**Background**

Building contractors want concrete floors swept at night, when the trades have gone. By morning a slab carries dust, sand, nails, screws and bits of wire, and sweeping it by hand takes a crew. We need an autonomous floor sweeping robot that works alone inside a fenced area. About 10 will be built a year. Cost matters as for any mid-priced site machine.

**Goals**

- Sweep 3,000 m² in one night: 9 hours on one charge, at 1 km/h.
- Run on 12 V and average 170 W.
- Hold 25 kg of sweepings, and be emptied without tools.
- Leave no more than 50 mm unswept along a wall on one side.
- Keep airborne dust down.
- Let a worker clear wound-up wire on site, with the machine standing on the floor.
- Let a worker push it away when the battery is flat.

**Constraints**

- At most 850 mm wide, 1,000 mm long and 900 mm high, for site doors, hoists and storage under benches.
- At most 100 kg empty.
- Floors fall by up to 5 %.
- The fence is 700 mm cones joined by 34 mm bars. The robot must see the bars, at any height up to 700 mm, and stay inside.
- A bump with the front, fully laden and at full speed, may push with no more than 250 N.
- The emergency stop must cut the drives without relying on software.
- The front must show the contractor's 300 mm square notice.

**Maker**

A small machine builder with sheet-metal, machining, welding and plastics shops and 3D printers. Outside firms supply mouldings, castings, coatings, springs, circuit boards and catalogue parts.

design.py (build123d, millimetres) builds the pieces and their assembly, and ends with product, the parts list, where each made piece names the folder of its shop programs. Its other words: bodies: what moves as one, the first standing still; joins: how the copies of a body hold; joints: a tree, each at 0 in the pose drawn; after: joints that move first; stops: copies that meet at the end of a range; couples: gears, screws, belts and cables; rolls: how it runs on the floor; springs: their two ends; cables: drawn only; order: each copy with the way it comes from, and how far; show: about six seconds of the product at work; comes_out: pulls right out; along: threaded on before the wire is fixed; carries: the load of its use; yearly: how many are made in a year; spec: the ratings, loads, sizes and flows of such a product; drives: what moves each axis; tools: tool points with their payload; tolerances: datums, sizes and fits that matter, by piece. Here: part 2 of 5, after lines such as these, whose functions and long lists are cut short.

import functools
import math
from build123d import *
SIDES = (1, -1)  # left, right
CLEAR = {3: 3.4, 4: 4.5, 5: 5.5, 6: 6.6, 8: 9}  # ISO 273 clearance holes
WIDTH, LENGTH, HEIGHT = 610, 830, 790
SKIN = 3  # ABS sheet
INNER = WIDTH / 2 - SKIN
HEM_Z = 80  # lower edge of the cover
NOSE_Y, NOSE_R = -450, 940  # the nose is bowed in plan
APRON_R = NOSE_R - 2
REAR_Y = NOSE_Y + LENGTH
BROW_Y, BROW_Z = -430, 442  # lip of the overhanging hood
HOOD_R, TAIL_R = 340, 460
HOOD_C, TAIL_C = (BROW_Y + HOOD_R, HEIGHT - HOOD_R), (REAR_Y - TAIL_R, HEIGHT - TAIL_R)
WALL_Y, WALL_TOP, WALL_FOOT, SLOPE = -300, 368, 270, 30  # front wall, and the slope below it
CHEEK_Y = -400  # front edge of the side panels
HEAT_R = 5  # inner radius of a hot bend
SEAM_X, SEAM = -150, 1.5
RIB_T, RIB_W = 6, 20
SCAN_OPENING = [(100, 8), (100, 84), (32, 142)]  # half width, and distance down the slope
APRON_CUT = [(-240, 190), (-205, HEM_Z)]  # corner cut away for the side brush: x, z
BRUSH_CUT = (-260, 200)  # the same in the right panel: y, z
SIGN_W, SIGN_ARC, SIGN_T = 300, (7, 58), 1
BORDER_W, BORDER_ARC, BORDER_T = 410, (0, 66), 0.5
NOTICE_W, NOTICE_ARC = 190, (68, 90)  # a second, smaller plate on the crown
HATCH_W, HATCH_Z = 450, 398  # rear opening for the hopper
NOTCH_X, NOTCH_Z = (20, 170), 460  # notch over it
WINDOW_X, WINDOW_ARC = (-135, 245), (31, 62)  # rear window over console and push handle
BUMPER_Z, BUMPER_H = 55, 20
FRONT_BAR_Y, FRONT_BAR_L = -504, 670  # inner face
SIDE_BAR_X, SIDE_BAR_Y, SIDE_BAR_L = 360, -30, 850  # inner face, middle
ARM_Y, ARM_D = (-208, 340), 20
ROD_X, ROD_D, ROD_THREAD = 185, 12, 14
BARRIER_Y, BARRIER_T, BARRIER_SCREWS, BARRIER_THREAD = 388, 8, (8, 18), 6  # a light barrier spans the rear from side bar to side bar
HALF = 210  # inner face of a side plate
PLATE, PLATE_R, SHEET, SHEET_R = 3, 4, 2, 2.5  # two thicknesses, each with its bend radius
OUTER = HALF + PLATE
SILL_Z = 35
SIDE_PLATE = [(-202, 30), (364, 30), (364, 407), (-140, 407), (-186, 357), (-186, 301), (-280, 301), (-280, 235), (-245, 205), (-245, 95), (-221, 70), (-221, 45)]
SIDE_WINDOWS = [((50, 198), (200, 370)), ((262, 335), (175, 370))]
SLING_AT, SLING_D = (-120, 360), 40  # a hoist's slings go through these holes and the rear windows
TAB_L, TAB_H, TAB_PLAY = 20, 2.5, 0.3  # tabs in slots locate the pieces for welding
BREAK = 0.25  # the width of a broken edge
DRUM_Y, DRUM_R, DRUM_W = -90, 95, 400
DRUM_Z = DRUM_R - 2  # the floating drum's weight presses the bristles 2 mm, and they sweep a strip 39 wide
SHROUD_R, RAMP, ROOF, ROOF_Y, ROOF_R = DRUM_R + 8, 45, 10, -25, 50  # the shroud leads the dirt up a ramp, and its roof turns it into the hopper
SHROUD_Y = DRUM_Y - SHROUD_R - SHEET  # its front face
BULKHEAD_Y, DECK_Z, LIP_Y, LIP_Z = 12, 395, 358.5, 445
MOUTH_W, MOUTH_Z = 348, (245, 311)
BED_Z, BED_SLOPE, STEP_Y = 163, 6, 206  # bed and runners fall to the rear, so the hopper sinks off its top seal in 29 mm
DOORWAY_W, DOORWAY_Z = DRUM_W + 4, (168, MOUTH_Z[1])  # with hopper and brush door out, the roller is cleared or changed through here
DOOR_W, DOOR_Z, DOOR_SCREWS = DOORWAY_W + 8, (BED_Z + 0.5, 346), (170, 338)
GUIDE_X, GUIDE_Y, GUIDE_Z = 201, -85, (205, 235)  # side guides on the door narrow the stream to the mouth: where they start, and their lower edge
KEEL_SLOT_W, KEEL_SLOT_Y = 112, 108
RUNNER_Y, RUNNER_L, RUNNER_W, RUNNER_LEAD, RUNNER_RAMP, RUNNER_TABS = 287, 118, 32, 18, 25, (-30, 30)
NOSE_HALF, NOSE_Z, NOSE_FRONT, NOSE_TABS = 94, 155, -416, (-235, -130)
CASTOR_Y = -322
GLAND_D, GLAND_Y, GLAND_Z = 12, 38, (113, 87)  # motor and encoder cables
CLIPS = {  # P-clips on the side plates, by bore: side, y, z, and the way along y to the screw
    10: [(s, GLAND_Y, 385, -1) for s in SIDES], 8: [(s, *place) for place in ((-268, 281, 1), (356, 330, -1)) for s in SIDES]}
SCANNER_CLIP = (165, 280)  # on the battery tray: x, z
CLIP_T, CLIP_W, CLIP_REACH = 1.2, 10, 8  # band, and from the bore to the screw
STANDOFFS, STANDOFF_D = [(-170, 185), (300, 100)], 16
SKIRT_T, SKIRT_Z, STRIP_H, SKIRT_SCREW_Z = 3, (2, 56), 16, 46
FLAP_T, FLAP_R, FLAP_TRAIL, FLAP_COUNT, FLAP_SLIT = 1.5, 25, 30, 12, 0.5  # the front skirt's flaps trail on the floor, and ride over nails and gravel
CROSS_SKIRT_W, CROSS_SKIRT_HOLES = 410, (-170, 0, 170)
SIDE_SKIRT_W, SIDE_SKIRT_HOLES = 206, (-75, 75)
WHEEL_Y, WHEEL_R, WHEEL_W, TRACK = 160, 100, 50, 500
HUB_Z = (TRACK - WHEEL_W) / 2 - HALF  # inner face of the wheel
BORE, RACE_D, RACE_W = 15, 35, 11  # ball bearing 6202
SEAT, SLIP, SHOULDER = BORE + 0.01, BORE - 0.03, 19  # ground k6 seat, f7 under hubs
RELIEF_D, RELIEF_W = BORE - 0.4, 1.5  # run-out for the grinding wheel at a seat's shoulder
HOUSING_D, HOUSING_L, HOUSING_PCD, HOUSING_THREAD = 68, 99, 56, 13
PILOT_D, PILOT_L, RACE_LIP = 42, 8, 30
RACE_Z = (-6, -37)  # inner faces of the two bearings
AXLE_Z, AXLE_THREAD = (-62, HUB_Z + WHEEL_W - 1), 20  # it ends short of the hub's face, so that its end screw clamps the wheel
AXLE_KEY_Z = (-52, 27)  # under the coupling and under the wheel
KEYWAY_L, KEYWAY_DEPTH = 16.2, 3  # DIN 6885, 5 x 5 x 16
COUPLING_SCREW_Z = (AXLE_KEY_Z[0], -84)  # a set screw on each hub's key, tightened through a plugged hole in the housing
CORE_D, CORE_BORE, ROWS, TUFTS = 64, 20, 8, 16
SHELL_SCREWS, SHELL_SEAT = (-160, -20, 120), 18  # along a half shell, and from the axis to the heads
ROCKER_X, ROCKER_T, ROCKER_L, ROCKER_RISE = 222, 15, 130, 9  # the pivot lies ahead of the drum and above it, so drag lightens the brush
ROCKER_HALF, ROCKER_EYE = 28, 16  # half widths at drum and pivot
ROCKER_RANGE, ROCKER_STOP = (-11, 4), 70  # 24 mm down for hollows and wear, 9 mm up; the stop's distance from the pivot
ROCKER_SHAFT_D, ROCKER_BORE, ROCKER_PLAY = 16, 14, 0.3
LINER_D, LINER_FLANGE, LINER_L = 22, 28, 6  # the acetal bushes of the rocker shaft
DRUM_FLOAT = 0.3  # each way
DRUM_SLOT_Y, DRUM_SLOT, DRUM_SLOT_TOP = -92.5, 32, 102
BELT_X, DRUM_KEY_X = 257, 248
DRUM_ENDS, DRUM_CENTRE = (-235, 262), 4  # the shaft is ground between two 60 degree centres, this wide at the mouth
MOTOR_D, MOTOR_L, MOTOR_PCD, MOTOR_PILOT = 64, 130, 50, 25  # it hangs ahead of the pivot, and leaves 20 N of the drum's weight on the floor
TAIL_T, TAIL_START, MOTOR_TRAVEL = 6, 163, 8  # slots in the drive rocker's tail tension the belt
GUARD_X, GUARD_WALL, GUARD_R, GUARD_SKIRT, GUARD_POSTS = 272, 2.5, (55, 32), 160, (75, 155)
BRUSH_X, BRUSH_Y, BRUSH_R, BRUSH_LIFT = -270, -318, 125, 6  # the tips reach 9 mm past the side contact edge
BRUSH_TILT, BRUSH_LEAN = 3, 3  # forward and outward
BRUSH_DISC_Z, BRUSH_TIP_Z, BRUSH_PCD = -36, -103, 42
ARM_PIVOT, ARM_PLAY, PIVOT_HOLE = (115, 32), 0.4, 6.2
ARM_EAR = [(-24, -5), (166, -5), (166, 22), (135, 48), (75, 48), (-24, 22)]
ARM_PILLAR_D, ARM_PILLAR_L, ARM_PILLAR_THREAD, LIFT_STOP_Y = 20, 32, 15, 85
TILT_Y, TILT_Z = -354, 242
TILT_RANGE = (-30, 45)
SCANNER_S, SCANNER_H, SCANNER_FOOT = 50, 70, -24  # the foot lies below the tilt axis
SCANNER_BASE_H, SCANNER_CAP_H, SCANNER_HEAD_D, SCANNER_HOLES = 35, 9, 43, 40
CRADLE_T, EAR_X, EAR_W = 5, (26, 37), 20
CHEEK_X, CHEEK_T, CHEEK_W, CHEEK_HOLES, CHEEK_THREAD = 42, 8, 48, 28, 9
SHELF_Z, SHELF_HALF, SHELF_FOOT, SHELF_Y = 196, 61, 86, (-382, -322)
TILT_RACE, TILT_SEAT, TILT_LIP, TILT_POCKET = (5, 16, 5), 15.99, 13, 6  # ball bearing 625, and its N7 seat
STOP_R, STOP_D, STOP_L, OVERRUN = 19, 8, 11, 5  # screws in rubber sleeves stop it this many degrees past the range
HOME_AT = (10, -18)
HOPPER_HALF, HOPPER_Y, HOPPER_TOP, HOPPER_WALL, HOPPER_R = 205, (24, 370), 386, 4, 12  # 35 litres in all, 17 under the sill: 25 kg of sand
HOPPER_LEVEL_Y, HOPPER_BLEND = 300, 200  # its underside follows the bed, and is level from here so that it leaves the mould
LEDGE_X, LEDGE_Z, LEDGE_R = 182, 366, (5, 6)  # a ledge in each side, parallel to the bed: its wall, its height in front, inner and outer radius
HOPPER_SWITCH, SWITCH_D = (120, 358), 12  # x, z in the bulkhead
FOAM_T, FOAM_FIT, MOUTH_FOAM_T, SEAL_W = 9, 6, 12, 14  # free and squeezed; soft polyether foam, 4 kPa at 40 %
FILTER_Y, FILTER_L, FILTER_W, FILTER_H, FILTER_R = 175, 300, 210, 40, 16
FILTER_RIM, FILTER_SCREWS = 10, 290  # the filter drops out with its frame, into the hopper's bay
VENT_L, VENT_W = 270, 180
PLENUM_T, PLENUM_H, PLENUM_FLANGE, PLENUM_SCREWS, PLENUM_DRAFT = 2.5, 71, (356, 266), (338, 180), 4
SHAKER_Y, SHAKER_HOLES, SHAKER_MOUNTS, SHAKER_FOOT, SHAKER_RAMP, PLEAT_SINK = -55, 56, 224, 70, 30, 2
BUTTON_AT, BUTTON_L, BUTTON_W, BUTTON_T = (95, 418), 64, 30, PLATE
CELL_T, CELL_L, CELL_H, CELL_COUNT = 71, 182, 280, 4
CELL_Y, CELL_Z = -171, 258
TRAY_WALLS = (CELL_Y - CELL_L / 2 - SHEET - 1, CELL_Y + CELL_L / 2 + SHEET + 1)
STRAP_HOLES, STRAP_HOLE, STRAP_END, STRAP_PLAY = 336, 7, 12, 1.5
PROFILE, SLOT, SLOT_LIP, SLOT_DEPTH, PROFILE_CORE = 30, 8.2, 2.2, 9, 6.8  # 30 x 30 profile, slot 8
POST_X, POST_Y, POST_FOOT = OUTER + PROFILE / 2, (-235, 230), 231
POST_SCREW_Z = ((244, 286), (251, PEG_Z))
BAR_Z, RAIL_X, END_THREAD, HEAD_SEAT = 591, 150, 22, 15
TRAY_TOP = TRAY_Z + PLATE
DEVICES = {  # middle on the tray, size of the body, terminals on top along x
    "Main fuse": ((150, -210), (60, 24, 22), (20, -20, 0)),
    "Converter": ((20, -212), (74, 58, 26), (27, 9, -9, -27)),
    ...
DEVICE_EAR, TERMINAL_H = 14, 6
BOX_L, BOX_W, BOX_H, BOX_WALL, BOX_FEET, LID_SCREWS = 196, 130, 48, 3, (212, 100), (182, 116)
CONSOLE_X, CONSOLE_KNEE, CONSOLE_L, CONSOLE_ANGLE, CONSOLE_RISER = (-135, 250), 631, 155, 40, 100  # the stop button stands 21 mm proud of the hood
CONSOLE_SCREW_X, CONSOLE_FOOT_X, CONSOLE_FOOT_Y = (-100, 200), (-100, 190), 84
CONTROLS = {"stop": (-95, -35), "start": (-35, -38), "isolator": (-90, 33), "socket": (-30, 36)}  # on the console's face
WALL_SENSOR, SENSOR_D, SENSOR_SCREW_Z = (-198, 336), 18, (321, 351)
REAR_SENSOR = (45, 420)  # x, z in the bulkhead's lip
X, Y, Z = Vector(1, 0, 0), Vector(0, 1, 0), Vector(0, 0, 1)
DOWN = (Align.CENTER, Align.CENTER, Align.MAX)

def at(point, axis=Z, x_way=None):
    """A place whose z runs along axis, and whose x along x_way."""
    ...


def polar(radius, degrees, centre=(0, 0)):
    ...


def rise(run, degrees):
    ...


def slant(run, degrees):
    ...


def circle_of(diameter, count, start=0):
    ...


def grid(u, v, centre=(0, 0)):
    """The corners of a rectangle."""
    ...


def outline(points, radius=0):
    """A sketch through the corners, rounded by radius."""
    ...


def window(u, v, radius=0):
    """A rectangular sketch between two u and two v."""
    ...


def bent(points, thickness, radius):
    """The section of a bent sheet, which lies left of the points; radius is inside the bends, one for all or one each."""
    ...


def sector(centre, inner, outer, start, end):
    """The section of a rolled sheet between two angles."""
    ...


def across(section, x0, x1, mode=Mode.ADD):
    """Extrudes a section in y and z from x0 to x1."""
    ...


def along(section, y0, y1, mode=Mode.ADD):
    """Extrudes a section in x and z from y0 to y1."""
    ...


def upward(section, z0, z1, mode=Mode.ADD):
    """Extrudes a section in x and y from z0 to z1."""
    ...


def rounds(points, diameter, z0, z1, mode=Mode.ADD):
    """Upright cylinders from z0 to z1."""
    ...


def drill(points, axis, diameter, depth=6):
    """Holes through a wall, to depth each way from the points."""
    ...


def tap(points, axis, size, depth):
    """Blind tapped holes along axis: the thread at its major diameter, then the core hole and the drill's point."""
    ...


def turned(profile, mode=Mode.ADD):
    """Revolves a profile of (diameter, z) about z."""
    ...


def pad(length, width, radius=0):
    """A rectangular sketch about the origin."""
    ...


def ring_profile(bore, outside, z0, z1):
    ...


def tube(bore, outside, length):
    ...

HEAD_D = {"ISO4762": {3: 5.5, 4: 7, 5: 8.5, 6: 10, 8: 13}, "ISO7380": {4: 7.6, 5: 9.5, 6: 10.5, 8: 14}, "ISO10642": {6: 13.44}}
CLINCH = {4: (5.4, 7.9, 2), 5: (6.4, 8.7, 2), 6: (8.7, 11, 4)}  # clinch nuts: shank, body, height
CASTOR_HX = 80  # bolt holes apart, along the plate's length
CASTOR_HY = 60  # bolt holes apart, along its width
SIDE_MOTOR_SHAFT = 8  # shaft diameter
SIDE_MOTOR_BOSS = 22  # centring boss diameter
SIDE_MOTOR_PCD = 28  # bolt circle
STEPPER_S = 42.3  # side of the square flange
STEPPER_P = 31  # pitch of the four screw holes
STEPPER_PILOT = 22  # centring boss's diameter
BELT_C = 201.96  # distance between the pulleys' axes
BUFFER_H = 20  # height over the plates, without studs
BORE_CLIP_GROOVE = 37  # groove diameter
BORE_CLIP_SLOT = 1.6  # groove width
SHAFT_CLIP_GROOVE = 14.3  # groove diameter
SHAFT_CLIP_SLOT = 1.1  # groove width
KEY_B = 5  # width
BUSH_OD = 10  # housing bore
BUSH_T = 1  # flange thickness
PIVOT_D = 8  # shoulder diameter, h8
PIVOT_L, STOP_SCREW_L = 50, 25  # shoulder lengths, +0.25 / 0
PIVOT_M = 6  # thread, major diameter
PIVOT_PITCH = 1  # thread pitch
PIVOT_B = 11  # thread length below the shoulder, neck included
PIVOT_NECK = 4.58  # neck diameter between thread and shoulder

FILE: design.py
PIVOT_NECKW = 2.6  # neck length, without thread
PIVOT_RELIEF = 2  # grinding relief under the head, where the shoulder doesn't guide
PIVOT_HEAD = 13  # head diameter
PIVOT_K = 5.5  # head height
PIVOT_HEX = 4  # hexagon socket, across flats
PIVOT_SOCKET = 3.3  # socket depth


def shoulder_screw(length):
    with BuildPart() as screw:
        with Locations((0, 0, length + PIVOT_K)):
            Cylinder(PIVOT_HEAD / 2, PIVOT_K, align=DOWN)
        chamfer(screw.edges().group_by(Axis.Z)[-1], 0.04 * PIVOT_HEAD)
        with BuildSketch(Plane.XY.offset(length + PIVOT_K)):
            RegularPolygon(PIVOT_HEX / 2, 6, major_radius=False)
        extrude(amount=-PIVOT_SOCKET, mode=Mode.SUBTRACT)
        with Locations((0, 0, length)):
            Cylinder(0.47 * PIVOT_D, PIVOT_RELIEF, align=DOWN)
        with Locations((0, 0, length - PIVOT_RELIEF)):
            Cylinder(PIVOT_D / 2, length - PIVOT_RELIEF, align=DOWN)  # the ground shoulder
        chamfer(screw.edges().group_by(Axis.Z)[0], 0.03 * PIVOT_D)
        Cylinder(PIVOT_NECK / 2, PIVOT_NECKW, align=DOWN)
        with Locations((0, 0, -PIVOT_NECKW)):
            Cylinder(PIVOT_M / 2, PIVOT_B - PIVOT_NECKW, align=DOWN)  # the thread, at its major diameter
        chamfer(screw.edges().group_by(Axis.Z)[0], 0.6 * PIVOT_PITCH)
    return screw.part


def make_pivot_screw():
    return shoulder_screw(PIVOT_L)


def make_rocker_stop():
    return shoulder_screw(STOP_SCREW_L)


# DIN 653 thumb screw
THUMB_M, THUMB_L, THUMB_HEAD, THUMB_K = 5, 10, 20, 4


def make_thumb_screw():
    with BuildPart() as screw:  # without its knurl
        rounds([(0, 0)], THUMB_HEAD, 0, THUMB_K)
        rounds([(0, 0)], THUMB_M, -THUMB_L, 0)
        chamfer(screw.edges().group_by(Axis.Z)[0] + screw.edges().group_by(Axis.Z)[-1], 0.5)
    return screw.part


# ---------------------------------------------------------------- cover
def slope_z(y):
    return WALL_FOOT - (WALL_Y - y) * math.tan(math.radians(SLOPE))


SLOPE_PLANE = Plane(origin=(0, WALL_Y, WALL_FOOT), x_dir=X, z_dir=Z.rotate(Axis.X, SLOPE))
HOOD_LINE = [(REAR_Y, HEM_Z), (REAR_Y, HEIGHT), (BROW_Y, HEIGHT), (BROW_Y, BROW_Z)]


def hood_sheet(x0, x1):
    with BuildPart() as hood:
        across(bent(HOOD_LINE, SKIN, [TAIL_R - SKIN, HOOD_R - SKIN]), x0, x1)
        for z, (left, right) in ((HATCH_Z, (-HATCH_W / 2, HATCH_W / 2)), (NOTCH_Z, NOTCH_X)):
            top = math.degrees(math.asin((z - TAIL_C[1]) / TAIL_R))
            across(outline([(TAIL_C[0], 0), (2 * REAR_Y, 0), polar(2 * TAIL_R, top, TAIL_C), TAIL_C]), left, right, Mode.SUBTRACT)
        across(sector(TAIL_C, TAIL_R - 2 * SKIN, TAIL_R + SKIN, *WINDOW_ARC), *WINDOW_X, Mode.SUBTRACT)
    return hood.part


def make_hood():
    return hood_sheet(SEAM_X + SEAM / 2, INNER)


def make_hood_strip():
    return hood_sheet(-INNER, SEAM_X - SEAM / 2)


def rib(foot):
    """Lies under the hood, from over the brow back and down to foot."""
    with BuildPart() as strip:
        line = [(REAR_Y - SKIN, HEM_Z), (REAR_Y - SKIN, HEIGHT - SKIN), (BROW_Y + SKIN, HEIGHT - SKIN), (BROW_Y + SKIN, BROW_Z)]
        across(bent(line, RIB_W, [TAIL_R - SKIN - RIB_W, HOOD_R - SKIN - RIB_W]), -RIB_T / 2, RIB_T / 2)
        for y, z in ((2 * BROW_Y, NOTCH_Z), (2 * REAR_Y, foot)):
            across(window((0, y), (0, z)), -RIB_T, RIB_T, Mode.SUBTRACT)
    return strip.part


def make_hood_rib():
    """It holds the hood to a side panel, right down beside the hatch."""
    return rib(HEM_Z)


def make_seam_rib():
    return rib(NOTCH_Z)


def side_panel(front, sensor=False):
    with BuildPart() as panel:
        with BuildSketch(Plane.YZ):
            with BuildLine():
                Polyline((REAR_Y, TAIL_C[1]), (REAR_Y, HEM_Z), *front, (CHEEK_Y, slope_z(CHEEK_Y)), (WALL_Y, WALL_FOOT),
                         (WALL_Y, WALL_TOP), (BROW_Y, BROW_Z), (BROW_Y, HOOD_C[1]))
                CenterArc(HOOD_C, HOOD_R, 90, 90)
                Line((HOOD_C[0], HEIGHT), (TAIL_C[0], HEIGHT))
                CenterArc(TAIL_C, TAIL_R, 0, 90)
            make_face()
        extrude(amount=SKIN, dir=X)
        drill([(0, y, BAR_Z) for y in POST_Y], X, CLEAR[8] + 1)
        drill([(0, *p) for p in STANDOFFS], X, CLEAR[6] + 1)
        if sensor:
            drill([(0, *WALL_SENSOR)], X, SENSOR_D + 12)
    return panel.part


def make_left_panel():
    return side_panel([(CHEEK_Y, HEM_Z)])


def make_right_panel():
    return side_panel([(BRUSH_CUT[0], HEM_Z), BRUSH_CUT, (CHEEK_Y, BRUSH_CUT[1])], sensor=True)


def make_front_panel():
    soffit = (Vector(WALL_Y, WALL_TOP) - Vector(BROW_Y, BROW_Z)).normalized()
    start = Vector(BROW_Y, BROW_Z) + soffit * SKIN
    run = 1 / math.cos(math.radians(SLOPE))
    tip, corner = (NOSE_Y - WALL_Y) * run, (CHEEK_Y - WALL_Y) * run
    with BuildPart() as panel:
        across(bent([(start.X, start.Y), (WALL_Y, WALL_TOP), (WALL_Y, WALL_FOOT), (NOSE_Y - 10, slope_z(NOSE_Y - 10))], SKIN, HEAT_R), -INNER, INNER)
        with BuildSketch(SLOPE_PLANE):
            with BuildLine():  # bowed front edge
                ThreePointArc((-INNER, corner), (0, tip), (INNER, corner))
                Polyline((INNER, corner), (INNER, 2 * tip), (-INNER, 2 * tip), (-INNER, corner))
            make_face()
            add(outline([(w, -d) for w, d in SCAN_OPENING] + [(-w, -d) for w, d in SCAN_OPENING[::-1]], 4))
        extrude(amount=2 * SKIN, both=True, mode=Mode.SUBTRACT)
    return panel.part


def make_apron():
    centre = (0, NOSE_Y + NOSE_R)
    angle = lambda x: 270 + math.degrees(math.asin(x / APRON_R))
    with BuildPart() as blank:
        upward(sector(centre, APRON_R - SKIN, APRON_R, angle(APRON_CUT[0][0]), angle(INNER)), HEM_Z, WALL_FOOT)
        along(outline([*APRON_CUT, (-WIDTH, HEM_Z), (-WIDTH, APRON_CUT[0][1])]), NOSE_Y, WALL_Y, Mode.SUBTRACT)
        split(bisect_by=SLOPE_PLANE.offset(-SKIN), keep=Keep.BOTTOM)
    with BuildPart() as apron:  # its edges are square to the sheet, which leaves a vee for the weld
        thicken(max(blank.faces().filter_by(GeomType.CYLINDER), key=lambda f: f.radius), -SKIN)
    return apron.part


def hood_plate(width, arc):
    with BuildPart() as plate:
        across(sector((0, 0), HOOD_R, HOOD_R + SIGN_T, 180 - arc[1], 180 - arc[0]), -width / 2, width / 2)
    return plate.part


def make_sign():
    return hood_plate(SIGN_W, SIGN_ARC)


def make_notice_plate():
    return hood_plate(NOTICE_W, NOTICE_ARC)


def make_sign_border():
    gap, gap_arc = 2, 0.3  # round the sign
    with BuildPart() as border:
        across(sector((0, 0), HOOD_R, HOOD_R + BORDER_T, 180 - BORDER_ARC[1], 180 - BORDER_ARC[0]), -BORDER_W / 2, BORDER_W / 2)
        across(sector((0, 0), HOOD_R - SKIN, HOOD_R + SKIN, 180 - SIGN_ARC[1] - gap_arc, 180 - SIGN_ARC[0] + gap_arc), -SIGN_W / 2 - gap, SIGN_W / 2 + gap, Mode.SUBTRACT)
    return border.part


# ---------------------------------------------------------------- frames of the units
ROBOT, FLIP = Location(), Rot(180, 0, 0)
WHEEL_AT = [at((s * HALF, WHEEL_Y, WHEEL_R), s * X, -Y) for s in SIDES]
DRUM_AT = at((0, DRUM_Y, DRUM_Z), X, Z)
ROCKER_WAY = Vector(0, *polar(1, 180 - ROCKER_RISE))
ROCKER_UP = ROCKER_WAY.cross(X)
ROCKER_AT = [at((s * ROCKER_X, DRUM_Y, DRUM_Z), s * X, ROCKER_WAY) for s in SIDES]
ROCKER_PIVOT = DRUM_AT.position + ROCKER_WAY * ROCKER_L
ROCKER_STOP_AT = at(ROCKER_PIVOT - ROCKER_WAY * ROCKER_STOP - X * OUTER, -X)
MOTOR_AT = ROCKER_AT[0] * Pos(BELT_C, 0, ROCKER_T - TAIL_T)
CASTOR_AT = Pos(0, CASTOR_Y, NOSE_Z) * Rot(0, 0, -90)
LEAN = Rot(0, -BRUSH_LEAN, 0)
BRUSH_SLANT = math.acos(math.cos(math.radians(BRUSH_TILT)) * math.cos(math.radians(BRUSH_LEAN)))
BRUSH_Z = BRUSH_R * math.sin(BRUSH_SLANT) - BRUSH_TIP_Z * math.cos(BRUSH_SLANT)
ARM_AT = Pos(BRUSH_X, BRUSH_Y, BRUSH_Z) * Rot(BRUSH_TILT, 0, 0)
BRUSH_AT = ARM_AT * LEAN
SIDE_MOTOR_AT = BRUSH_AT * at((0, 0, SHEET), -Z, X)
TILT_AT = Pos(0, TILT_Y, TILT_Z)
STEPPER_AT = TILT_AT * at((CHEEK_X + CHEEK_T, 0, 0), -X, -Y)
SCANNER_AT = TILT_AT * Pos(0, 0, SCANNER_FOOT)
FILTER_AT = Pos(0, FILTER_Y, DECK_Z + SHEET)
FAN_AT = FILTER_AT * Pos(0, 0, PLENUM_H + PLENUM_T)
FILTER_FRAME_AT = Pos(0, FILTER_Y, DECK_Z - PLATE)
SHOULDER_H = FILTER_H + FOAM_FIT - SHEET  # of the filter hood, over the deck
SHAKER_BAR_AT = Pos(0, FILTER_Y + SHAKER_Y, DECK_Z + FILTER_H - PLEAT_SINK)
SHAKER_PLACE = SHAKER_BAR_AT * at((0, 0, PLATE), Z, Y)
SHAKER_MOUNT_AT = [FILTER_AT * Pos(s * SHAKER_MOUNTS / 2, SHAKER_Y, PLENUM_H) * FLIP for s in SIDES]
SWITCH_AT = at((HOPPER_SWITCH[0], BULKHEAD_Y, HOPPER_SWITCH[1]), Y, X)
REAR_SENSOR_AT = at((REAR_SENSOR[0], LIP_Y, REAR_SENSOR[1]), Y, X)
BOX_AT = Pos(0, 0, TRAY_TOP)
CONSOLE_Y = POST_Y[1] + PROFILE / 2 + SHEET
CONSOLE_CREST = polar(CONSOLE_L, 180 - CONSOLE_ANGLE, (CONSOLE_Y, CONSOLE_KNEE))
CONSOLE_AT = Pos(0, *polar(CONSOLE_L / 2, 180 - CONSOLE_ANGLE, (CONSOLE_Y, CONSOLE_KNEE))) * Rot(-CONSOLE_ANGLE, 0, 0)
CONTROL_AT = {name: CONSOLE_AT * Pos(*spot) for name, spot in CONTROLS.items()}
SENSOR_AT = at((-OUTER - PROFILE, *WALL_SENSOR), -X, Y)
BUTTON_PLACE = at((BUTTON_AT[0], LIP_Y, BUTTON_AT[1]), Y, -Z)
CELL_X = [(k - (CELL_COUNT - 1) / 2) * CELL_T for k in range(CELL_COUNT)]
SKIRT_AT = {"front": at((0, SHROUD_Y, 0), -Y, X), "rear": at((0, BULKHEAD_Y, 0), -Y, X),
            "left": at((OUTER, DRUM_Y, 0), X, Y), "right": at((-OUTER, DRUM_Y, 0), -X, -Y)}
RUBBER_T = {name: FLAP_T if name == "front" else SKIRT_T for name in SKIRT_AT}
FRONT_BAR_AT = at((0, FRONT_BAR_Y, BUMPER_Z), -Y, X)
SIDE_BAR_AT = [at((s * SIDE_BAR_X, SIDE_BAR_Y, BUMPER_Z), s * X, Y) for s in SIDES]
BUFFER_AT = [at((s * (SIDE_BAR_X - BUFFER_H), y, BUMPER_Z), s * X) for s in SIDES for y in ARM_Y]
ROD_AT = [at((s * ROD_X, FRONT_BAR_Y, BUMPER_Z), Y) for s in SIDES]
BARRIER_AT = [at((s * SIDE_BAR_X, BARRIER_Y, BUMPER_Z), -s * X, -Y) for s in SIDES]
DOOR_AT = at((0, BULKHEAD_Y + 2 * SHEET, 0), -Y, X)
BRACKET_SCREWS = [(x, NOSE_FRONT + 18) for x in (-70, 0, 70)]
SHELF_SCREWS = grid(2 * SHELF_FOOT - 20, 40, (0, sum(SHELF_Y) / 2))
CHEEK_SCREWS = grid(2 * CHEEK_X + CHEEK_T, CHEEK_HOLES, (0, TILT_Y))
CASTOR_BOLTS = grid(CASTOR_HY, CASTOR_HX, (0, CASTOR_Y))
ANTISTATIC_AT = at((100, STEP_Y, 60), -Y, X)
HOPPER_WAY = Vector(0, *polar(1, -BED_SLOPE))


def bed_z(y):
    """The plane that the hopper slides on."""
    return BED_Z - rise(y - BULKHEAD_Y - SHEET, BED_SLOPE)


def ledge_z(y):
    return LEDGE_Z - rise(y - HOPPER_Y[0], BED_SLOPE)


def shroud_z(y):
    """The inner face of ramp and roof."""
    knee = DRUM_Z + rise(SHROUD_R, (90 - RAMP) / 2)
    return knee + rise(min(y, ROOF_Y) - DRUM_Y + SHROUD_R, RAMP) + rise(max(y - ROOF_Y, 0), ROOF)


RUNNER_AT = [at((s * HALF, RUNNER_Y, bed_z(RUNNER_Y)), X.cross(HOPPER_WAY), s * HOPPER_WAY) for s in SIDES]
GUIDE_RUN = Vector(MOUTH_W / 2 + SHEET - GUIDE_X, BULKHEAD_Y + SHEET - GUIDE_Y)  # along the left guide's outer face
GUIDE_AT = [at((s * GUIDE_X, GUIDE_Y, 0), Vector(GUIDE_RUN.Y, -s * GUIDE_RUN.X), Vector(s * GUIDE_RUN.X, GUIDE_RUN.Y)) * Pos(0, 0, -s * SHEET / 2) for s in SIDES]


def spot(place, x=0, y=0, z=0):
    """A point of a unit, in the robot's frame."""
    return (place * Pos(x, y, z)).position


def way(place, x=0, y=0, z=1):
    """A direction of a unit, in the robot's frame."""
    return spot(place, x, y, z) - place.position


def on(place, points, z, flip=False):
    """Places at points of a unit's plane z; flipped ones face the other way."""
    return [place * Pos(*p, z) * (FLIP if flip else Location()) for p in points]


def lifted(places, z):
    return [place * Pos(0, 0, z) for place in places]


def far_side(places, thickness):
    """The places behind a wall, facing away from it."""
    return [place * FLIP for place in lifted(places, -thickness)]


ARM_X = [s * (PIVOT_L / 2 - BUSH_T - ARM_PLAY) for s in (-1, 1)]  # outer faces of the arm's ears
PIVOT_AT = spot(ARM_AT, 0, *ARM_PIVOT)
# The inner ear's top edge meets a screw head at full lift; the height screw bears on the front standoff from below.
LIFT_STOP = (spot(ARM_AT, 0, LIFT_STOP_Y, max(z for _, z in ARM_EAR) + HEAD_D["ISO4762"][6] / 2) - PIVOT_AT).rotate(Axis.X, -BRUSH_LIFT) + PIVOT_AT
ARM_PILLAR_AT = [at((-OUTER, p.Y, p.Z), -X) for p in (PIVOT_AT, LIFT_STOP)]
ARM_REST = (ARM_AT.inverse() * Pos(BRUSH_X, *STANDOFFS[0])).position
HEIGHT_SCREW_AT = BRUSH_AT * Pos(0, ARM_REST.Y)
HEIGHT_SCREW_TIP = slant(ARM_REST.Z - STANDOFF_D / 2, BRUSH_LEAN) - rise(2.4, BRUSH_LEAN)

# The stops' sleeves meet the flanks of the cradle's ear.
TILT_STOPS = [polar(STOP_R, end + math.copysign(OVERRUN + math.degrees(math.asin((EAR_W + STOP_D) / 2 / STOP_R)), end) - 90) for end in TILT_RANGE]


# ---------------------------------------------------------------- seats of the screws that go into sheet
CLIP_AT = {size: [at((s * OUTER, y, z), s * X, toward * Y) for s, y, z, toward in places] for size, places in CLIPS.items()}
CLIP_AT[10].append(at((SCANNER_CLIP[0], TRAY_WALLS[0], SCANNER_CLIP[1]), -Y, X))
CLIP_SEATS = [place * Pos(size / 2 + CLIP_REACH, 0) for size, places in CLIP_AT.items() for place in places]
SKIRT_SEATS = {name: on(place, [(x, SKIRT_SCREW_Z) for x in (SIDE_SKIRT_HOLES if name in ("left", "right") else CROSS_SKIRT_HOLES)], 0) for name, place in SKIRT_AT.items()}
STRAP_SEATS = on(ROBOT, [(s * STRAP_HOLES / 2, CELL_Y) for s in SIDES], CELL_Z)
SHELF_SEATS = on(ROBOT, SHELF_SCREWS, NOSE_Z + PLATE)
BRACKET_SEATS = on(ROBOT, BRACKET_SCREWS, NOSE_Z, flip=True)
HOOD_SEATS = on(FILTER_AT, grid(*PLENUM_SCREWS), 0)
FILTER_SEATS = on(FILTER_AT, [(0, s * FILTER_SCREWS / 2) for s in SIDES], -SHEET, flip=True)
DOOR_SEATS = on(DOOR_AT, [(s * DOOR_SCREWS[0], DOOR_SCREWS[1]) for s in SIDES], SHEET, flip=True)
DEVICE_SEATS = on(ROBOT, [(x + s * (size[0] + DEVICE_EAR) / 2, y) for (x, y), size, _ in DEVICES.values() for s in SIDES], TRAY_TOP)
BOX_SEATS = on(BOX_AT, grid(*BOX_FEET), 0)
CONSOLE_SEATS = on(ROBOT, [(x, CONSOLE_FOOT_Y) for x in CONSOLE_FOOT_X], TRAY_TOP)


def clip_seats(facing):
    return [seat for seat in CLIP_SEATS if way(seat).dot(facing) > 0.5]


CLINCHED = {  # piece: its thickness, and by size the seats that have a clinch nut behind them
    "Left plate": (PLATE, {4: SKIRT_SEATS["left"] + clip_seats(X)}),
    "Right plate": (PLATE, {4: SKIRT_SEATS["right"] + clip_seats(-X)}),
    "Shroud": (SHEET, {4: SKIRT_SEATS["front"]}),
    "Bulkhead": (SHEET, {4: SKIRT_SEATS["rear"] + HOOD_SEATS, 5: FILTER_SEATS + DOOR_SEATS}),
    "Hopper bed": (SHEET, {4: [ANTISTATIC_AT]}),
    "Nose": (PLATE, {5: SHELF_SEATS + BRACKET_SEATS}),
    "Battery tray": (SHEET, {4: clip_seats(-Y), 6: STRAP_SEATS}),
    "Device tray": (PLATE, {4: DEVICE_SEATS + BOX_SEATS + CONSOLE_SEATS})}
CLINCH_AT = {size: [(piece, place) for piece, (thickness, seats) in CLINCHED.items() for place in far_side(seats.get(size, []), thickness)] for size in CLINCH}


def clinch_holes(piece, origin=Vector()):
    """Cuts the holes for a piece's clinch nuts; origin is where the piece's own origin lies in the robot."""
    for size, seats in CLINCHED[piece][1].items():
        with Locations(*[Pos(-origin) * seat for seat in seats]):
            Cylinder(CLINCH[size][0] / 2, 4 * PLATE, mode=Mode.SUBTRACT)


# ---------------------------------------------------------------- welded chassis
TABS = {  # of the cross members: the middle of each tab in y and z, and the slope of the sheet there
    "Shroud": [(SHROUD_Y + SHEET / 2, 78, 90), (DRUM_Y, shroud_z(DRUM_Y) + slant(SHEET / 2, RAMP), RAMP)],
    "Bulkhead": [(BULKHEAD_Y + SHEET / 2, 80, 90), (BULKHEAD_Y + SHEET / 2, 280, 90), (300, DECK_Z + SHEET / 2, 0)],
    "Hopper bed": [(100, bed_z(100) - slant(SHEET / 2, BED_SLOPE), -BED_SLOPE), (STEP_Y + SHEET / 2, 70, 90)],
    "Battery tray": [(y, CELL_Z - SHEET / 2, 0) for y in (-200, -125)]}


def tab_slot(y, z, slope, thickness):
    return Pos(y, z) * Rot(0, 0, slope) * pad(TAB_L + TAB_PLAY, thickness + TAB_PLAY)


def cross_member(piece, section):
    """A bent sheet from side plate to side plate, with its tabs and the holes for its clinch nuts."""
    across(section, -HALF - TAB_H, HALF + TAB_H)
    waste = pad(2 * LENGTH, 2 * HEIGHT) - [Pos(y, z) * Rot(0, 0, slope) * pad(TAB_L, 2 * SHEET) for y, z, slope in TABS[piece]]
    for x in (HALF, -OUTER):
        across(waste, x, x + PLATE, Mode.SUBTRACT)
    clinch_holes(piece)


def cut_edges(part, thickness):
    """The edges that the laser leaves on both skins of a sheet piece, without those of its round holes."""
    rims = [face for face in part.faces() if 2 * face.area < thickness * sum(edge.length for edge in face.edges())]
    skins = {edge for face in part.faces() if face not in rims for edge in face.edges()}
    return ShapeList(edge for face in rims for edge in face.edges() if edge in skins and not edge.is_closed)


def free_edges(member):
    """A cross member's cut edges between the side plates; those that are welded stay square."""
    return cut_edges(member, SHEET).filter_by_position(Axis.X, 1 - HALF, HALF - 1)


def side_plate(left):
    runner_tabs = [spot(RUNNER_AT[0], x, 0, -PLATE / 2) for x in RUNNER_TABS]
    with BuildPart() as plate:
        with BuildSketch(Plane.YZ):
            add(outline(SIDE_PLATE, 6))
            for y, z in SIDE_WINDOWS:
                add(window(y, z, 15), mode=Mode.SUBTRACT)
            with Locations((DRUM_SLOT_Y, 0)):  # the drum comes up from below, and floats here
                SlotCenterToCenter(2 * DRUM_SLOT_TOP, DRUM_SLOT, rotation=90, mode=Mode.SUBTRACT)
            for tab in sum(TABS.values(), []):
                add(tab_slot(*tab, SHEET), mode=Mode.SUBTRACT)
            for tab in runner_tabs:
                add(tab_slot(tab.Y, tab.Z, -BED_SLOPE, PLATE), mode=Mode.SUBTRACT)
        extrude(amount=PLATE, dir=X)
        holes = [(PILOT_D + 0.3, [(WHEEL_Y, WHEEL_R)]),
                 (CLEAR[5], [(WHEEL_Y + y, WHEEL_R + z) for y, z in circle_of(HOUSING_PCD, 4, 45)]),
                 (GLAND_D + 0.4, [(GLAND_Y, z) for z in GLAND_Z]),
                 (LINER_D + 0.2, [(ROCKER_PIVOT.Y, ROCKER_PIVOT.Z)]),
                 (SLING_D, [SLING_AT]),
                 (CLEAR[6], STANDOFFS + [(y, BUMPER_Z) for y in ARM_Y] + [(y, z) for y, zs in zip(POST_Y, POST_SCREW_Z) for z in zs])]
        if not left:
            holes.append((PIVOT_HOLE, [(p.position.Y, p.position.Z) for p in (*ARM_PILLAR_AT, ROCKER_STOP_AT)]))
        for diameter, points in holes:
            drill([(0, *p) for p in points], X, diameter)
        clinch_holes(*(("Left plate", X * HALF) if left else ("Right plate", -X * OUTER)))
    return plate.part


def make_left_plate():
    return side_plate(left=True)


def make_right_plate():
    return side_plate(left=False)


def make_shroud():
    front, end = DRUM_Y - SHROUD_R, BULKHEAD_Y - 0.2
    with BuildPart() as shroud:
        cross_member("Shroud", bent([(front, SILL_Z), *((y, shroud_z(y)) for y in (front, ROOF_Y, end))], SHEET, [SHROUD_R, ROOF_R]))
    return shroud.part


def make_side_guide():
    """Stands aslant under the ramp, from the end of the roller to the edge of the mouth."""
    length, bend = GUIDE_RUN.length, rise(ROOF_R, (RAMP - ROOF) / 2)
    top = [((y - GUIDE_Y) * length / GUIDE_RUN.Y, shroud_z(y) - SHEET) for y in (BULKHEAD_Y + SHEET, ROOF_Y + bend, ROOF_Y - bend, GUIDE_Y)]
    with BuildPart() as guide:
        upward(outline([(0, GUIDE_Z[0]), (length, GUIDE_Z[1]), *top]), -SHEET / 2, SHEET / 2)
    return guide.part


def mouth(play=0):
    """Where the dirt enters the hopper, in x and z."""
    return window((-MOUTH_W / 2 - play, MOUTH_W / 2 + play), (MOUTH_Z[0] - play, MOUTH_Z[1] + play), 8)


def vent():
    """Where the air leaves it, in x and y."""
    return Pos(0, FILTER_Y) * pad(VENT_L, VENT_W, 10)


def make_bulkhead(deburred=True):
    back = BULKHEAD_Y + SHEET
    with BuildPart() as bulkhead:
        cross_member("Bulkhead", bent([(back, SILL_Z), (back, DECK_Z), (LIP_Y, DECK_Z), (LIP_Y, LIP_Z)], SHEET, SHEET_R))
        along(window((-DOORWAY_W / 2, DOORWAY_W / 2), DOORWAY_Z, 4), BULKHEAD_Y, back, Mode.SUBTRACT)
        upward(Pos(0, FILTER_Y) * pad(FILTER_L + 4, FILTER_W + 4, FILTER_R + 2), DECK_Z, DECK_Z + SHEET, Mode.SUBTRACT)
        for place, diameter in ((BUTTON_PLACE, CLEAR[6]), (SWITCH_AT, SWITCH_D + 0.4), (REAR_SENSOR_AT, SENSOR_D + 0.4)):
            drill([place.position], Y, diameter)
        if deburred:
            chamfer(free_edges(bulkhead.part), BREAK)
    return bulkhead.part

def make_brush_door():
    """Shuts the doorway from the hopper's side, by two thumb screws; mouth seal and side guides come away with it."""
    with BuildPart() as door:
        upward(window((-DOOR_W / 2, DOOR_W / 2), DOOR_Z, 4), 0, SHEET)
        upward(mouth(), 0, SHEET, Mode.SUBTRACT)
        drill([(s * DOOR_SCREWS[0], DOOR_SCREWS[1], 0) for s in SIDES], Z, CLEAR[5])
    return door.part


def make_hopper_bed(deburred=True):
    """A slope over the wheel drives, and a wall behind each that ends at the sill; the hopper's keel passes between them."""
    slope = [(y, bed_z(y) - slant(SHEET, BED_SLOPE)) for y in (BULKHEAD_Y + SHEET, STEP_Y)]
    with BuildPart() as bed:
        cross_member("Hopper bed", bent([*slope, (STEP_Y, SILL_Z)], SHEET, SHEET_R))
        along(window((-KEEL_SLOT_W / 2, KEEL_SLOT_W / 2), (SILL_Z, bed_z(STEP_Y) - 20)), STEP_Y, STEP_Y + SHEET, Mode.SUBTRACT)
        with BuildSketch(Plane((0, KEEL_SLOT_Y, bed_z(KEEL_SLOT_Y)), X, X.cross(HOPPER_WAY))):
            Rectangle(KEEL_SLOT_W, STEP_Y, align=(Align.CENTER, Align.MIN))
        extrude(amount=40, both=True, mode=Mode.SUBTRACT)
        if deburred:
            chamfer(free_edges(bed.part).filter_by_position(Axis.Y, KEEL_SLOT_Y - SHEET, STEP_Y + 2 * SHEET), BREAK)
    return bed.part


def make_hopper_runner():
    """Carries on the bed's slope along a side plate; both ends are led in. z = 0 is its top, y runs inward."""
    half = [(RUNNER_L / 2, -PLATE), polar(RUNNER_LEAD, -RUNNER_RAMP, (RUNNER_L / 2, -PLATE))]
    with BuildPart() as runner:
        along(bent([(-x, z) for x, z in half[::-1]] + half, PLATE, PLATE_R), 0, RUNNER_W)
        for x in RUNNER_TABS:
            upward(window((x - TAB_L / 2, x + TAB_L / 2), (-TAB_H, 0)), -PLATE, 0)
    return runner.part


def make_battery_tray():
    (front, rear), floor = TRAY_WALLS, CELL_Z - SHEET
    with BuildPart() as tray:
        cross_member("Battery tray", bent([(front, floor + 35), (front, floor), (rear, floor), (rear, floor + 35)], SHEET, SHEET_R))
        for s in SIDES:
            for y in NOSE_TABS:
                upward(Pos(s * (NOSE_HALF - PLATE / 2), y) * pad(PLATE + TAB_PLAY, TAB_L + TAB_PLAY), floor, CELL_Z, Mode.SUBTRACT)
    return tray.part


def make_nose():
    """A channel that carries castor, tilt unit and front bumper; its walls lie on the shroud and stand under the battery tray."""
    top, step, heel, tail = CELL_Z - SHEET, NOSE_Z + 14, -176, NOSE_TABS[1] + 30
    on_shroud = lambda y: shroud_z(y) + slant(SHEET, RAMP)
    toe = tail - (on_shroud(tail) - step) / rise(1, RAMP)
    with BuildPart() as nose:
        along(bent([(-NOSE_HALF, CELL_Z), (-NOSE_HALF, NOSE_Z), (NOSE_HALF, NOSE_Z), (NOSE_HALF, CELL_Z)], PLATE, PLATE_R), NOSE_FRONT, tail)
        with BuildSketch(Plane.YZ):
            add(outline([(NOSE_FRONT, NOSE_Z), (heel, NOSE_Z), (heel, step), (toe, step), (tail, on_shroud(tail)), (tail, top),
                         (TRAY_WALLS[0] + 7, top), (WALL_Y + 20, NOSE_Z + 40), (NOSE_FRONT, NOSE_Z + 25)]))
            with Locations(*[(y, top) for y in NOSE_TABS]):  # the tabs stay under the tray's face
                Rectangle(TAB_L, SHEET - 0.5, align=(Align.CENTER, Align.MIN))
        extrude(amount=HALF, both=True, mode=Mode.INTERSECT)
        drill([(*p, NOSE_Z) for p in CASTOR_BOLTS], Z, CLEAR[8])
        clinch_holes("Nose")
    return nose.part


def skirt(width, holes):
    with BuildPart() as rubber:
        upward(window((-width / 2, width / 2), SKIRT_Z), 0, SKIRT_T)
        drill([(x, SKIRT_SCREW_Z, 0) for x in holes], Z, CLEAR[4])
    return rubber.part


def make_front_skirt():
    """Its flaps curl in along the floor, and lead what the roller throws forward up into the shroud."""
    with BuildPart() as rubber:
        across(bent([(FLAP_T, -FLAP_TRAIL), (FLAP_T, 0), (SKIRT_Z[1], 0)], FLAP_T, FLAP_R), -CROSS_SKIRT_W / 2, CROSS_SKIRT_W / 2)
        with BuildSketch(Plane.XY.offset(FLAP_T)):
            with GridLocations(CROSS_SKIRT_W / FLAP_COUNT, 0, FLAP_COUNT - 1, 1):
                SlotOverall(2 * SILL_Z, FLAP_SLIT, rotation=90)
        extrude(amount=-FLAP_T - FLAP_TRAIL, mode=Mode.SUBTRACT)
        drill([(x, SKIRT_SCREW_Z, 0) for x in CROSS_SKIRT_HOLES], Z, CLEAR[4])
    return rubber.part


def make_rear_skirt():
    return skirt(CROSS_SKIRT_W, CROSS_SKIRT_HOLES)


def make_side_skirt():
    return skirt(SIDE_SKIRT_W, SIDE_SKIRT_HOLES)


def flat_bar(length, width, thickness, holes, diameter):
    """A strip with round corners and a row of holes."""
    with BuildPart() as bar:
        upward(pad(length, width, 3), 0, thickness)
        drill([(x, 0, 0) for x in holes], Z, diameter)
    return bar.part


def make_cross_strip():
    return flat_bar(CROSS_SKIRT_W, STRIP_H, SHEET, CROSS_SKIRT_HOLES, CLEAR[4])


def make_side_strip():
    return flat_bar(SIDE_SKIRT_W, STRIP_H, SHEET, SIDE_SKIRT_HOLES, CLEAR[4])


# ---------------------------------------------------------------- wheel drive
CLIP_Z = RACE_Z[1] - 0.1  # both circlips bear on the inboard bearing from here
RACE_END = RACE_Z[0] + RACE_W + 0.1
CHAMBER_Z = CLIP_Z - 6
HOUSING_SKIN = [(HOUSING_D - 1, -HOUSING_L), (HOUSING_D, 0.5 - HOUSING_L), (HOUSING_D, -0.5), (HOUSING_D - 1, 0),
                (PILOT_D, 0), (PILOT_D, PILOT_L - 1), (PILOT_D - 2, PILOT_L)]
HOUSING_BORE = [(PILOT_D + 1, -HOUSING_L), (PILOT_D, 0.5 - HOUSING_L), (PILOT_D, CHAMBER_Z), (RACE_D + 1, CHAMBER_Z),
                (RACE_D, CHAMBER_Z + 0.5), (RACE_D, RACE_END), (RACE_LIP, RACE_END), (RACE_LIP, PILOT_L)]
AXLE_OUTBOARD = [(SLIP - 1.6, AXLE_Z[1]), (SLIP, AXLE_Z[1] - 0.8), (SLIP, RACE_Z[0] + RACE_W + 1), (SEAT, RACE_Z[0] + RACE_W),
                 (SEAT, RACE_Z[0]), (SHOULDER, RACE_Z[0])]
AXLE_INBOARD = [(SLIP - 1.6, AXLE_Z[0]), (SLIP, AXLE_Z[0] + 0.8), (SLIP, RACE_Z[1] - 3), (SEAT, RACE_Z[1] - 2),
                (SEAT, RACE_Z[1] + RACE_W), (SHOULDER, RACE_Z[1] + RACE_W)]
SPACER_D, SPACER_BORE, SPACER_L = 20, BORE + 0.2, HUB_Z - RACE_Z[0] - RACE_W
AXLE_CENTRE = 9  # the mouth of its thread
AXLE_RELIEFS = [(RACE_Z[0], RACE_Z[0] + RELIEF_W), (RACE_Z[1] + RACE_W - RELIEF_W, RACE_Z[1] + RACE_W)]


def keyway(z):
    """DIN 6885 A keyway on the +x side of a 15 mm shaft."""
    with BuildSketch(Plane.YZ.offset(BORE / 2 - KEYWAY_DEPTH)) as slot:
        with Locations((0, z)):
            SlotOverall(KEYWAY_L, KEY_B, rotation=90)
    extrude(slot.sketch, amount=BORE, dir=X, mode=Mode.SUBTRACT)


def make_axle_housing():
    with BuildPart() as housing:
        turned(HOUSING_SKIN + HOUSING_BORE[::-1])
        rounds([(0, 0)], BORE_CLIP_GROOVE, CLIP_Z - BORE_CLIP_SLOT, CLIP_Z, Mode.SUBTRACT)  # DIN 472
        tap([(*p, 0) for p in circle_of(HOUSING_PCD, 4, 45)], -Z, 5, HOUSING_THREAD)
        tap([(*p, -HOUSING_L) for p in circle_of(HOUSING_PCD, 4, 45)], Z, 5, HOUSING_THREAD)
        drill([(HOUSING_D / 2, 0, z) for z in COUPLING_SCREW_Z], X, 6, HOUSING_D / 4)
    return housing.part


def make_stub_axle():
    with BuildPart() as axle:
        turned([(0, AXLE_Z[1] - AXLE_CENTRE / 2), (AXLE_CENTRE, AXLE_Z[1]), *AXLE_OUTBOARD, *AXLE_INBOARD[::-1], (0, AXLE_Z[0])])
        turned(ring_profile(SHAFT_CLIP_GROOVE, SHOULDER, CLIP_Z - SHAFT_CLIP_SLOT, CLIP_Z), Mode.SUBTRACT)  # DIN 471
        for relief in AXLE_RELIEFS:
            turned(ring_profile(RELIEF_D, SHOULDER, *relief), Mode.SUBTRACT)
        tap([(0, 0, AXLE_Z[1])], -Z, 8, AXLE_THREAD)
        for z in AXLE_KEY_Z:
            keyway(z)
    return axle.part


def make_wheel_spacer():
    return tube(SPACER_BORE, SPACER_D, SPACER_L)


# ---------------------------------------------------------------- brush drum
DRUM_RACE_X = ROCKER_X + DRUM_FLOAT
ROCKER_POCKET = RACE_W + 2 * DRUM_FLOAT
DRUM_SEAT = [(SEAT, DRUM_RACE_X + RACE_W), (SEAT, DRUM_RACE_X), (CORE_BORE - 1, DRUM_RACE_X), (CORE_BORE, DRUM_RACE_X - 0.5)]
DRIVE_JOURNAL = [(SLIP - 1.6, DRUM_ENDS[1]), (SLIP, DRUM_ENDS[1] - 0.8), (SLIP, DRUM_RACE_X + RACE_W + 1), *DRUM_SEAT]
IDLER_JOURNAL = [(SEAT - 2, DRUM_ENDS[0]), *((d, -x) for d, x in DRUM_SEAT)]
DRUM_RELIEFS = [(s * DRUM_RACE_X, s * (DRUM_RACE_X + RELIEF_W)) for s in SIDES]
ROCKER_END = ROCKER_X + ROCKER_T - 0.5
ROCKER_JOURNAL = [(ROCKER_BORE - 1.03, ROCKER_END), (ROCKER_BORE - 0.03, ROCKER_END - 0.5), (ROCKER_BORE - 0.03, ROCKER_X), (ROCKER_SHAFT_D, ROCKER_X)]
LINER_BORE, LINER_T = ROCKER_SHAFT_D + 0.2, ROCKER_X - OUTER - ROCKER_PLAY
LINER_SKIN = [(LINER_D - 1, -LINER_L), (LINER_D, 0.5 - LINER_L), (LINER_D, 0), (LINER_FLANGE, 0), (LINER_FLANGE, LINER_T)]


def make_drum_shaft():
    """Along z; the roller's half shells are screwed to it, and come off while it stays in its bearings."""
    (idler, drive), deep = DRUM_ENDS, rise(DRUM_CENTRE / 2, 60)
    with BuildPart() as shaft:
        turned([(0, drive - deep), (DRUM_CENTRE, drive), *DRIVE_JOURNAL, *IDLER_JOURNAL[::-1], (DRUM_CENTRE, idler), (0, idler + deep)])
        for relief in DRUM_RELIEFS:
            turned(ring_profile(RELIEF_D, CORE_BORE, *relief), Mode.SUBTRACT)
        drill([(0, 0, s * z) for s in SIDES for z in SHELL_SCREWS], X, 6, CORE_BORE)
        keyway(DRUM_KEY_X)
    return shaft.part


def make_rocker_shaft():
    """It ties the two rockers, so that the drum stays level."""
    with BuildPart() as shaft:
        turned([(0, ROCKER_END), *ROCKER_JOURNAL, *((d, -z) for d, z in ROCKER_JOURNAL[::-1]), (0, -ROCKER_END)])
        drill([(0, 0, s * (ROCKER_X + ROCKER_T / 2)) for s in SIDES], X, 5, ROCKER_BORE)
    return shaft.part


def make_rocker_bush():
    with BuildPart() as bush:
        turned([(LINER_BORE, -LINER_L), *LINER_SKIN, (LINER_BORE, LINER_T)])
    return bush.part


def rocker_outline(tail):
    """Wide at the drum and waisted at the pivot; tail is the upper half of what lies beyond."""
    half = [(-ROCKER_HALF, ROCKER_HALF), (ROCKER_L - ROCKER_STOP + 15, ROCKER_HALF), (ROCKER_L - 15, ROCKER_EYE), *tail]
    return outline(half + [(x, -y) for x, y in half[::-1]], 10)


def rocker(section):
    upward(section, 0, ROCKER_T)
    turned([(0, 0), (RACE_D + 1, 0), (RACE_D, 0.5), (RACE_D, ROCKER_POCKET), (RACE_LIP, ROCKER_POCKET), (RACE_LIP, ROCKER_T), (0, ROCKER_T)], Mode.SUBTRACT)
    drill([(ROCKER_L, 0, 0)], Z, ROCKER_BORE, ROCKER_T)
    drill([(ROCKER_L, 0, ROCKER_T / 2)], Y, CLEAR[5], ROCKER_EYE)


def stop_slot():
    """The stop screw's shoulder runs in it, and meets its ends."""
    play = 0.3
    short = math.degrees(play / ROCKER_STOP)
    with BuildSketch() as slot:
        with BuildLine(mode=Mode.PRIVATE) as path:
            CenterArc((ROCKER_L, 0), ROCKER_STOP, 180 + ROCKER_RANGE[0] + short, ROCKER_RANGE[1] - ROCKER_RANGE[0] - 2 * short)
        SlotArc(path.wire(), PIVOT_D + 2 * play)
    return slot.sketch


IDLER_ROCKER_TAIL = [(ROCKER_L + ROCKER_EYE, ROCKER_EYE)]


def make_rocker():
    with BuildPart() as arm:
        rocker(rocker_outline(IDLER_ROCKER_TAIL))
        upward(stop_slot(), 0, ROCKER_T, Mode.SUBTRACT)
    return arm.part


TAIL_END = round(BELT_C) + ROCKER_HALF + 2
DRIVE_ROCKER_TAIL = [(ROCKER_L + 15, ROCKER_EYE), (TAIL_START + 5, ROCKER_HALF), (TAIL_END, ROCKER_HALF)]
MOTOR_SLOTS = [((BELT_C, 0), MOTOR_PILOT + 0.2)] + [((BELT_C + x, y), CLEAR[5]) for x, y in circle_of(MOTOR_PCD, 4, 45)]


def motor_slot(centre, width):
    with BuildSketch() as slot:
        with Locations(centre):
            SlotCenterToCenter(MOTOR_TRAVEL, width)
    return slot.sketch


def make_drive_rocker():
    """Its tail carries the motor, so the belt keeps its tension as the drum floats."""
    with BuildPart() as arm:
        rocker(rocker_outline(DRIVE_ROCKER_TAIL))
        upward(window((TAIL_START, TAIL_END), (-ROCKER_HALF, ROCKER_HALF)), 0, ROCKER_T - TAIL_T, Mode.SUBTRACT)
        for slot in MOTOR_SLOTS:
            upward(motor_slot(*slot), 0, ROCKER_T, Mode.SUBTRACT)
        drill([(x, 0, 0) for x in GUARD_POSTS], Z, 5, ROCKER_T)
    return arm.part


def guard_outline(inset):
    """It narrows to the pivot, where the bumper arm passes under it, and runs on straight to the motor."""
    (large, small), length = [r - inset for r in GUARD_R], round(BELT_C) + MOTOR_TRAVEL / 2
    turn = math.degrees(math.acos((large - small) / ROCKER_L))
    waist = ROCKER_L + rise(small, (90 - turn) / 2)
    with BuildSketch() as sketch:
        with BuildLine():
            rear = CenterArc((0, 0), large, turn, 360 - 2 * turn)
            front = CenterArc((length, 0), small, -90, 180)
            Polyline(rear @ 0, (waist, small), front @ 1)
            Polyline(rear @ 1, (waist, -small), front @ 0)
        make_face()
    return sketch.sketch


def make_belt_guard():
    """A tray over belt, pulleys and drive rocker, on two posts inside the belt; no finger passes under its rim."""
    top = GUARD_X - ROCKER_X
    with BuildPart() as guard:
        upward(guard_outline(0), 0, top)
        upward(guard_outline(GUARD_WALL), 0, top - GUARD_WALL, Mode.SUBTRACT)
        upward(window((GUARD_SKIRT, 2 * TAIL_END), (-GUARD_R[0], GUARD_R[0])), 0, ROCKER_T + 0.5, Mode.SUBTRACT)
        rounds([(x, 0) for x in GUARD_POSTS], 12, ROCKER_T, top)
        drill([(x, 0, top) for x in GUARD_POSTS], Z, CLEAR[5], top)
    return guard.part


# ---------------------------------------------------------------- side brush
BRUSH_HUB_TOP, BRUSH_HUB_SCREW_Z, BRUSH_BOSS_D, BRUSH_FLANGE_D, BRUSH_FLANGE_T = -4, -10, 25, 56, 6
BRUSH_HUB_SKIN = [(BRUSH_BOSS_D - 1, BRUSH_HUB_TOP), (BRUSH_BOSS_D, BRUSH_HUB_TOP - 0.5), (BRUSH_BOSS_D, BRUSH_DISC_Z + BRUSH_FLANGE_T),
                  (BRUSH_FLANGE_D - 1, BRUSH_DISC_Z + BRUSH_FLANGE_T), (BRUSH_FLANGE_D, BRUSH_DISC_Z + BRUSH_FLANGE_T - 0.5), (BRUSH_FLANGE_D, BRUSH_DISC_Z)]


def make_brush_arm():
    """A channel whose floor leans the brush outward."""
    right, left = ARM_X
    with BuildPart() as arm:
        along(bent([(right, 80), *((x, rise(x, BRUSH_LEAN)) for x in ARM_X), (left, 80)], SHEET, SHEET_R), ARM_EAR[0][0], ARM_EAR[1][0])
        across(outline(ARM_EAR), right, left, Mode.INTERSECT)
        drill([(x, *ARM_PIVOT) for x in ARM_X], X, BUSH_OD)
        with BuildSketch(Plane(LEAN)):
            Circle(SIDE_MOTOR_BOSS / 2 + 0.1)
            for turn in (45, 135):  # the motor's screws lie in notches of the bore
                SlotCenterToCenter(SIDE_MOTOR_PCD, CLEAR[3], rotation=turn)
            with Locations((0, ARM_REST.Y)):
                Circle(CLEAR[6] / 2)
        extrude(amount=PLATE, both=True, mode=Mode.SUBTRACT)
    return arm.part


def make_arm_pillar():
    """One carries the arm's pivot screw, the other its lift stop."""
    return pillar(ARM_PILLAR_D, ARM_PILLAR_L, ARM_PILLAR_THREAD)


def make_brush_hub():
    bore = SIDE_MOTOR_SHAFT
    with BuildPart() as hub:
        turned([(bore, BRUSH_HUB_TOP - 0.5), (bore + 1, BRUSH_HUB_TOP), *BRUSH_HUB_SKIN, (bore, BRUSH_DISC_Z)])
        drill([(*p, BRUSH_DISC_Z) for p in circle_of(BRUSH_PCD, 3, 60)], Z, 5)
        drill([(BRUSH_BOSS_D / 2, 0, BRUSH_HUB_SCREW_Z)], X, 4, BRUSH_BOSS_D / 2)
    return hub.part


# ---------------------------------------------------------------- tilt unit
CHEEK_FOOT, STEPPER_SEAT = SHELF_Z - TILT_Z, STEPPER_PILOT + 0.05


def make_tilt_bracket():
    foot = NOSE_Z + PLATE
    half = [(SHELF_HALF - PLATE, SHELF_Z - PLATE), (SHELF_HALF - PLATE, foot), (SHELF_FOOT, foot)]
    with BuildPart() as bracket:
        along(bent([(-x, z) for x, z in half[::-1]] + half, PLATE, PLATE_R), *SHELF_Y)
        drill([(*p, foot) for p in SHELF_SCREWS], Z, CLEAR[5])
        drill([(*p, SHELF_Z) for p in CHEEK_SCREWS], Z, CLEAR[4])
    return bracket.part


def cheek(top):
    """The blank of a cheek: y is up, z runs outward from its inner face, the origin is on the tilt axis."""
    upward(window((-CHEEK_W / 2, CHEEK_W / 2), (CHEEK_FOOT, top), 3), 0, CHEEK_T)
    tap([(s * CHEEK_HOLES / 2, CHEEK_FOOT, CHEEK_T / 2) for s in SIDES], Y, 4, CHEEK_THREAD)


def make_motor_cheek():
    with BuildPart() as plate:
        cheek(STEPPER_S / 2)
        drill([(0, 0, 0)], Z, STEPPER_SEAT, CHEEK_T)  # NEMA 17 face
        drill([(*p, 0) for p in grid(STEPPER_P, STEPPER_P)], Z, CLEAR[3], CHEEK_T)
    return plate.part


def make_bearing_cheek():
    outside, floor = TILT_SEAT, CHEEK_T - TILT_POCKET
    with BuildPart() as plate:
        cheek(15)
        turned([(0, 0), (TILT_LIP, 0), (TILT_LIP, floor), (outside, floor), (outside, CHEEK_T - 0.5), (outside + 1, CHEEK_T), (0, CHEEK_T)], Mode.SUBTRACT)
        drill([(-y, z, 0) for y, z in (*TILT_STOPS, HOME_AT)], Z, 5, CHEEK_T)
    return plate.part


def make_cradle():
    with BuildPart() as cradle:
        upward(pad(2 * EAR_X[1], SCANNER_S, 3), SCANNER_FOOT - CRADLE_T, SCANNER_FOOT)
        for s in SIDES:
            upward(window([s * x for x in EAR_X], (-EAR_W / 2, EAR_W / 2)), SCANNER_FOOT, EAR_W / 2)
        drill([(0, 0, 0)], X, TILT_RACE[0], EAR_X[1])
        drill([(s * sum(EAR_X) / 2, 0, 6) for s in SIDES], Z, 4)  # set screws on the stepper's flat and on the pin
        drill([(s * SCANNER_HOLES / 2, 0, SCANNER_FOOT) for s in SIDES], Z, CLEAR[3])
    return cradle.part


# ---------------------------------------------------------------- hopper and filter
def inside(section, inset):
    """A section, smaller all round by inset."""
    with BuildSketch() as smaller:
        add(section)
        if inset:
            offset(amount=-inset)
    return smaller.sketch


def hopper_side():
    (front, rear), level = HOPPER_Y, bed_z(HOPPER_LEVEL_Y)
    with BuildSketch() as side:
        Polygon((front, bed_z(front)), (HOPPER_LEVEL_Y, level), (rear, level), (rear, HOPPER_TOP), (front, HOPPER_TOP), align=None)
        knee = lambda v: abs(v.X - HOPPER_LEVEL_Y) < 1
        fillet(side.vertices().filter_by(knee, reverse=True), HOPPER_R)
        fillet(side.vertices().filter_by(knee), HOPPER_BLEND)
    return side.sketch


def rebate(side, inset=0):
    """The room over a ledge, from before the hopper to behind it."""
    front, floor = HOPPER_Y[0] - HOPPER_R, ledge_z(HOPPER_Y[0] - HOPPER_R) - slant(inset, BED_SLOPE)
    with BuildPart() as room:
        with BuildSketch(Plane((0, front, floor), X, -HOPPER_WAY)):
            add(window((side * (LEDGE_X - inset), side * WIDTH), (0, BED_Z), LEDGE_R[0] + inset))
        extrude(amount=-LENGTH / 2)
    return room.part
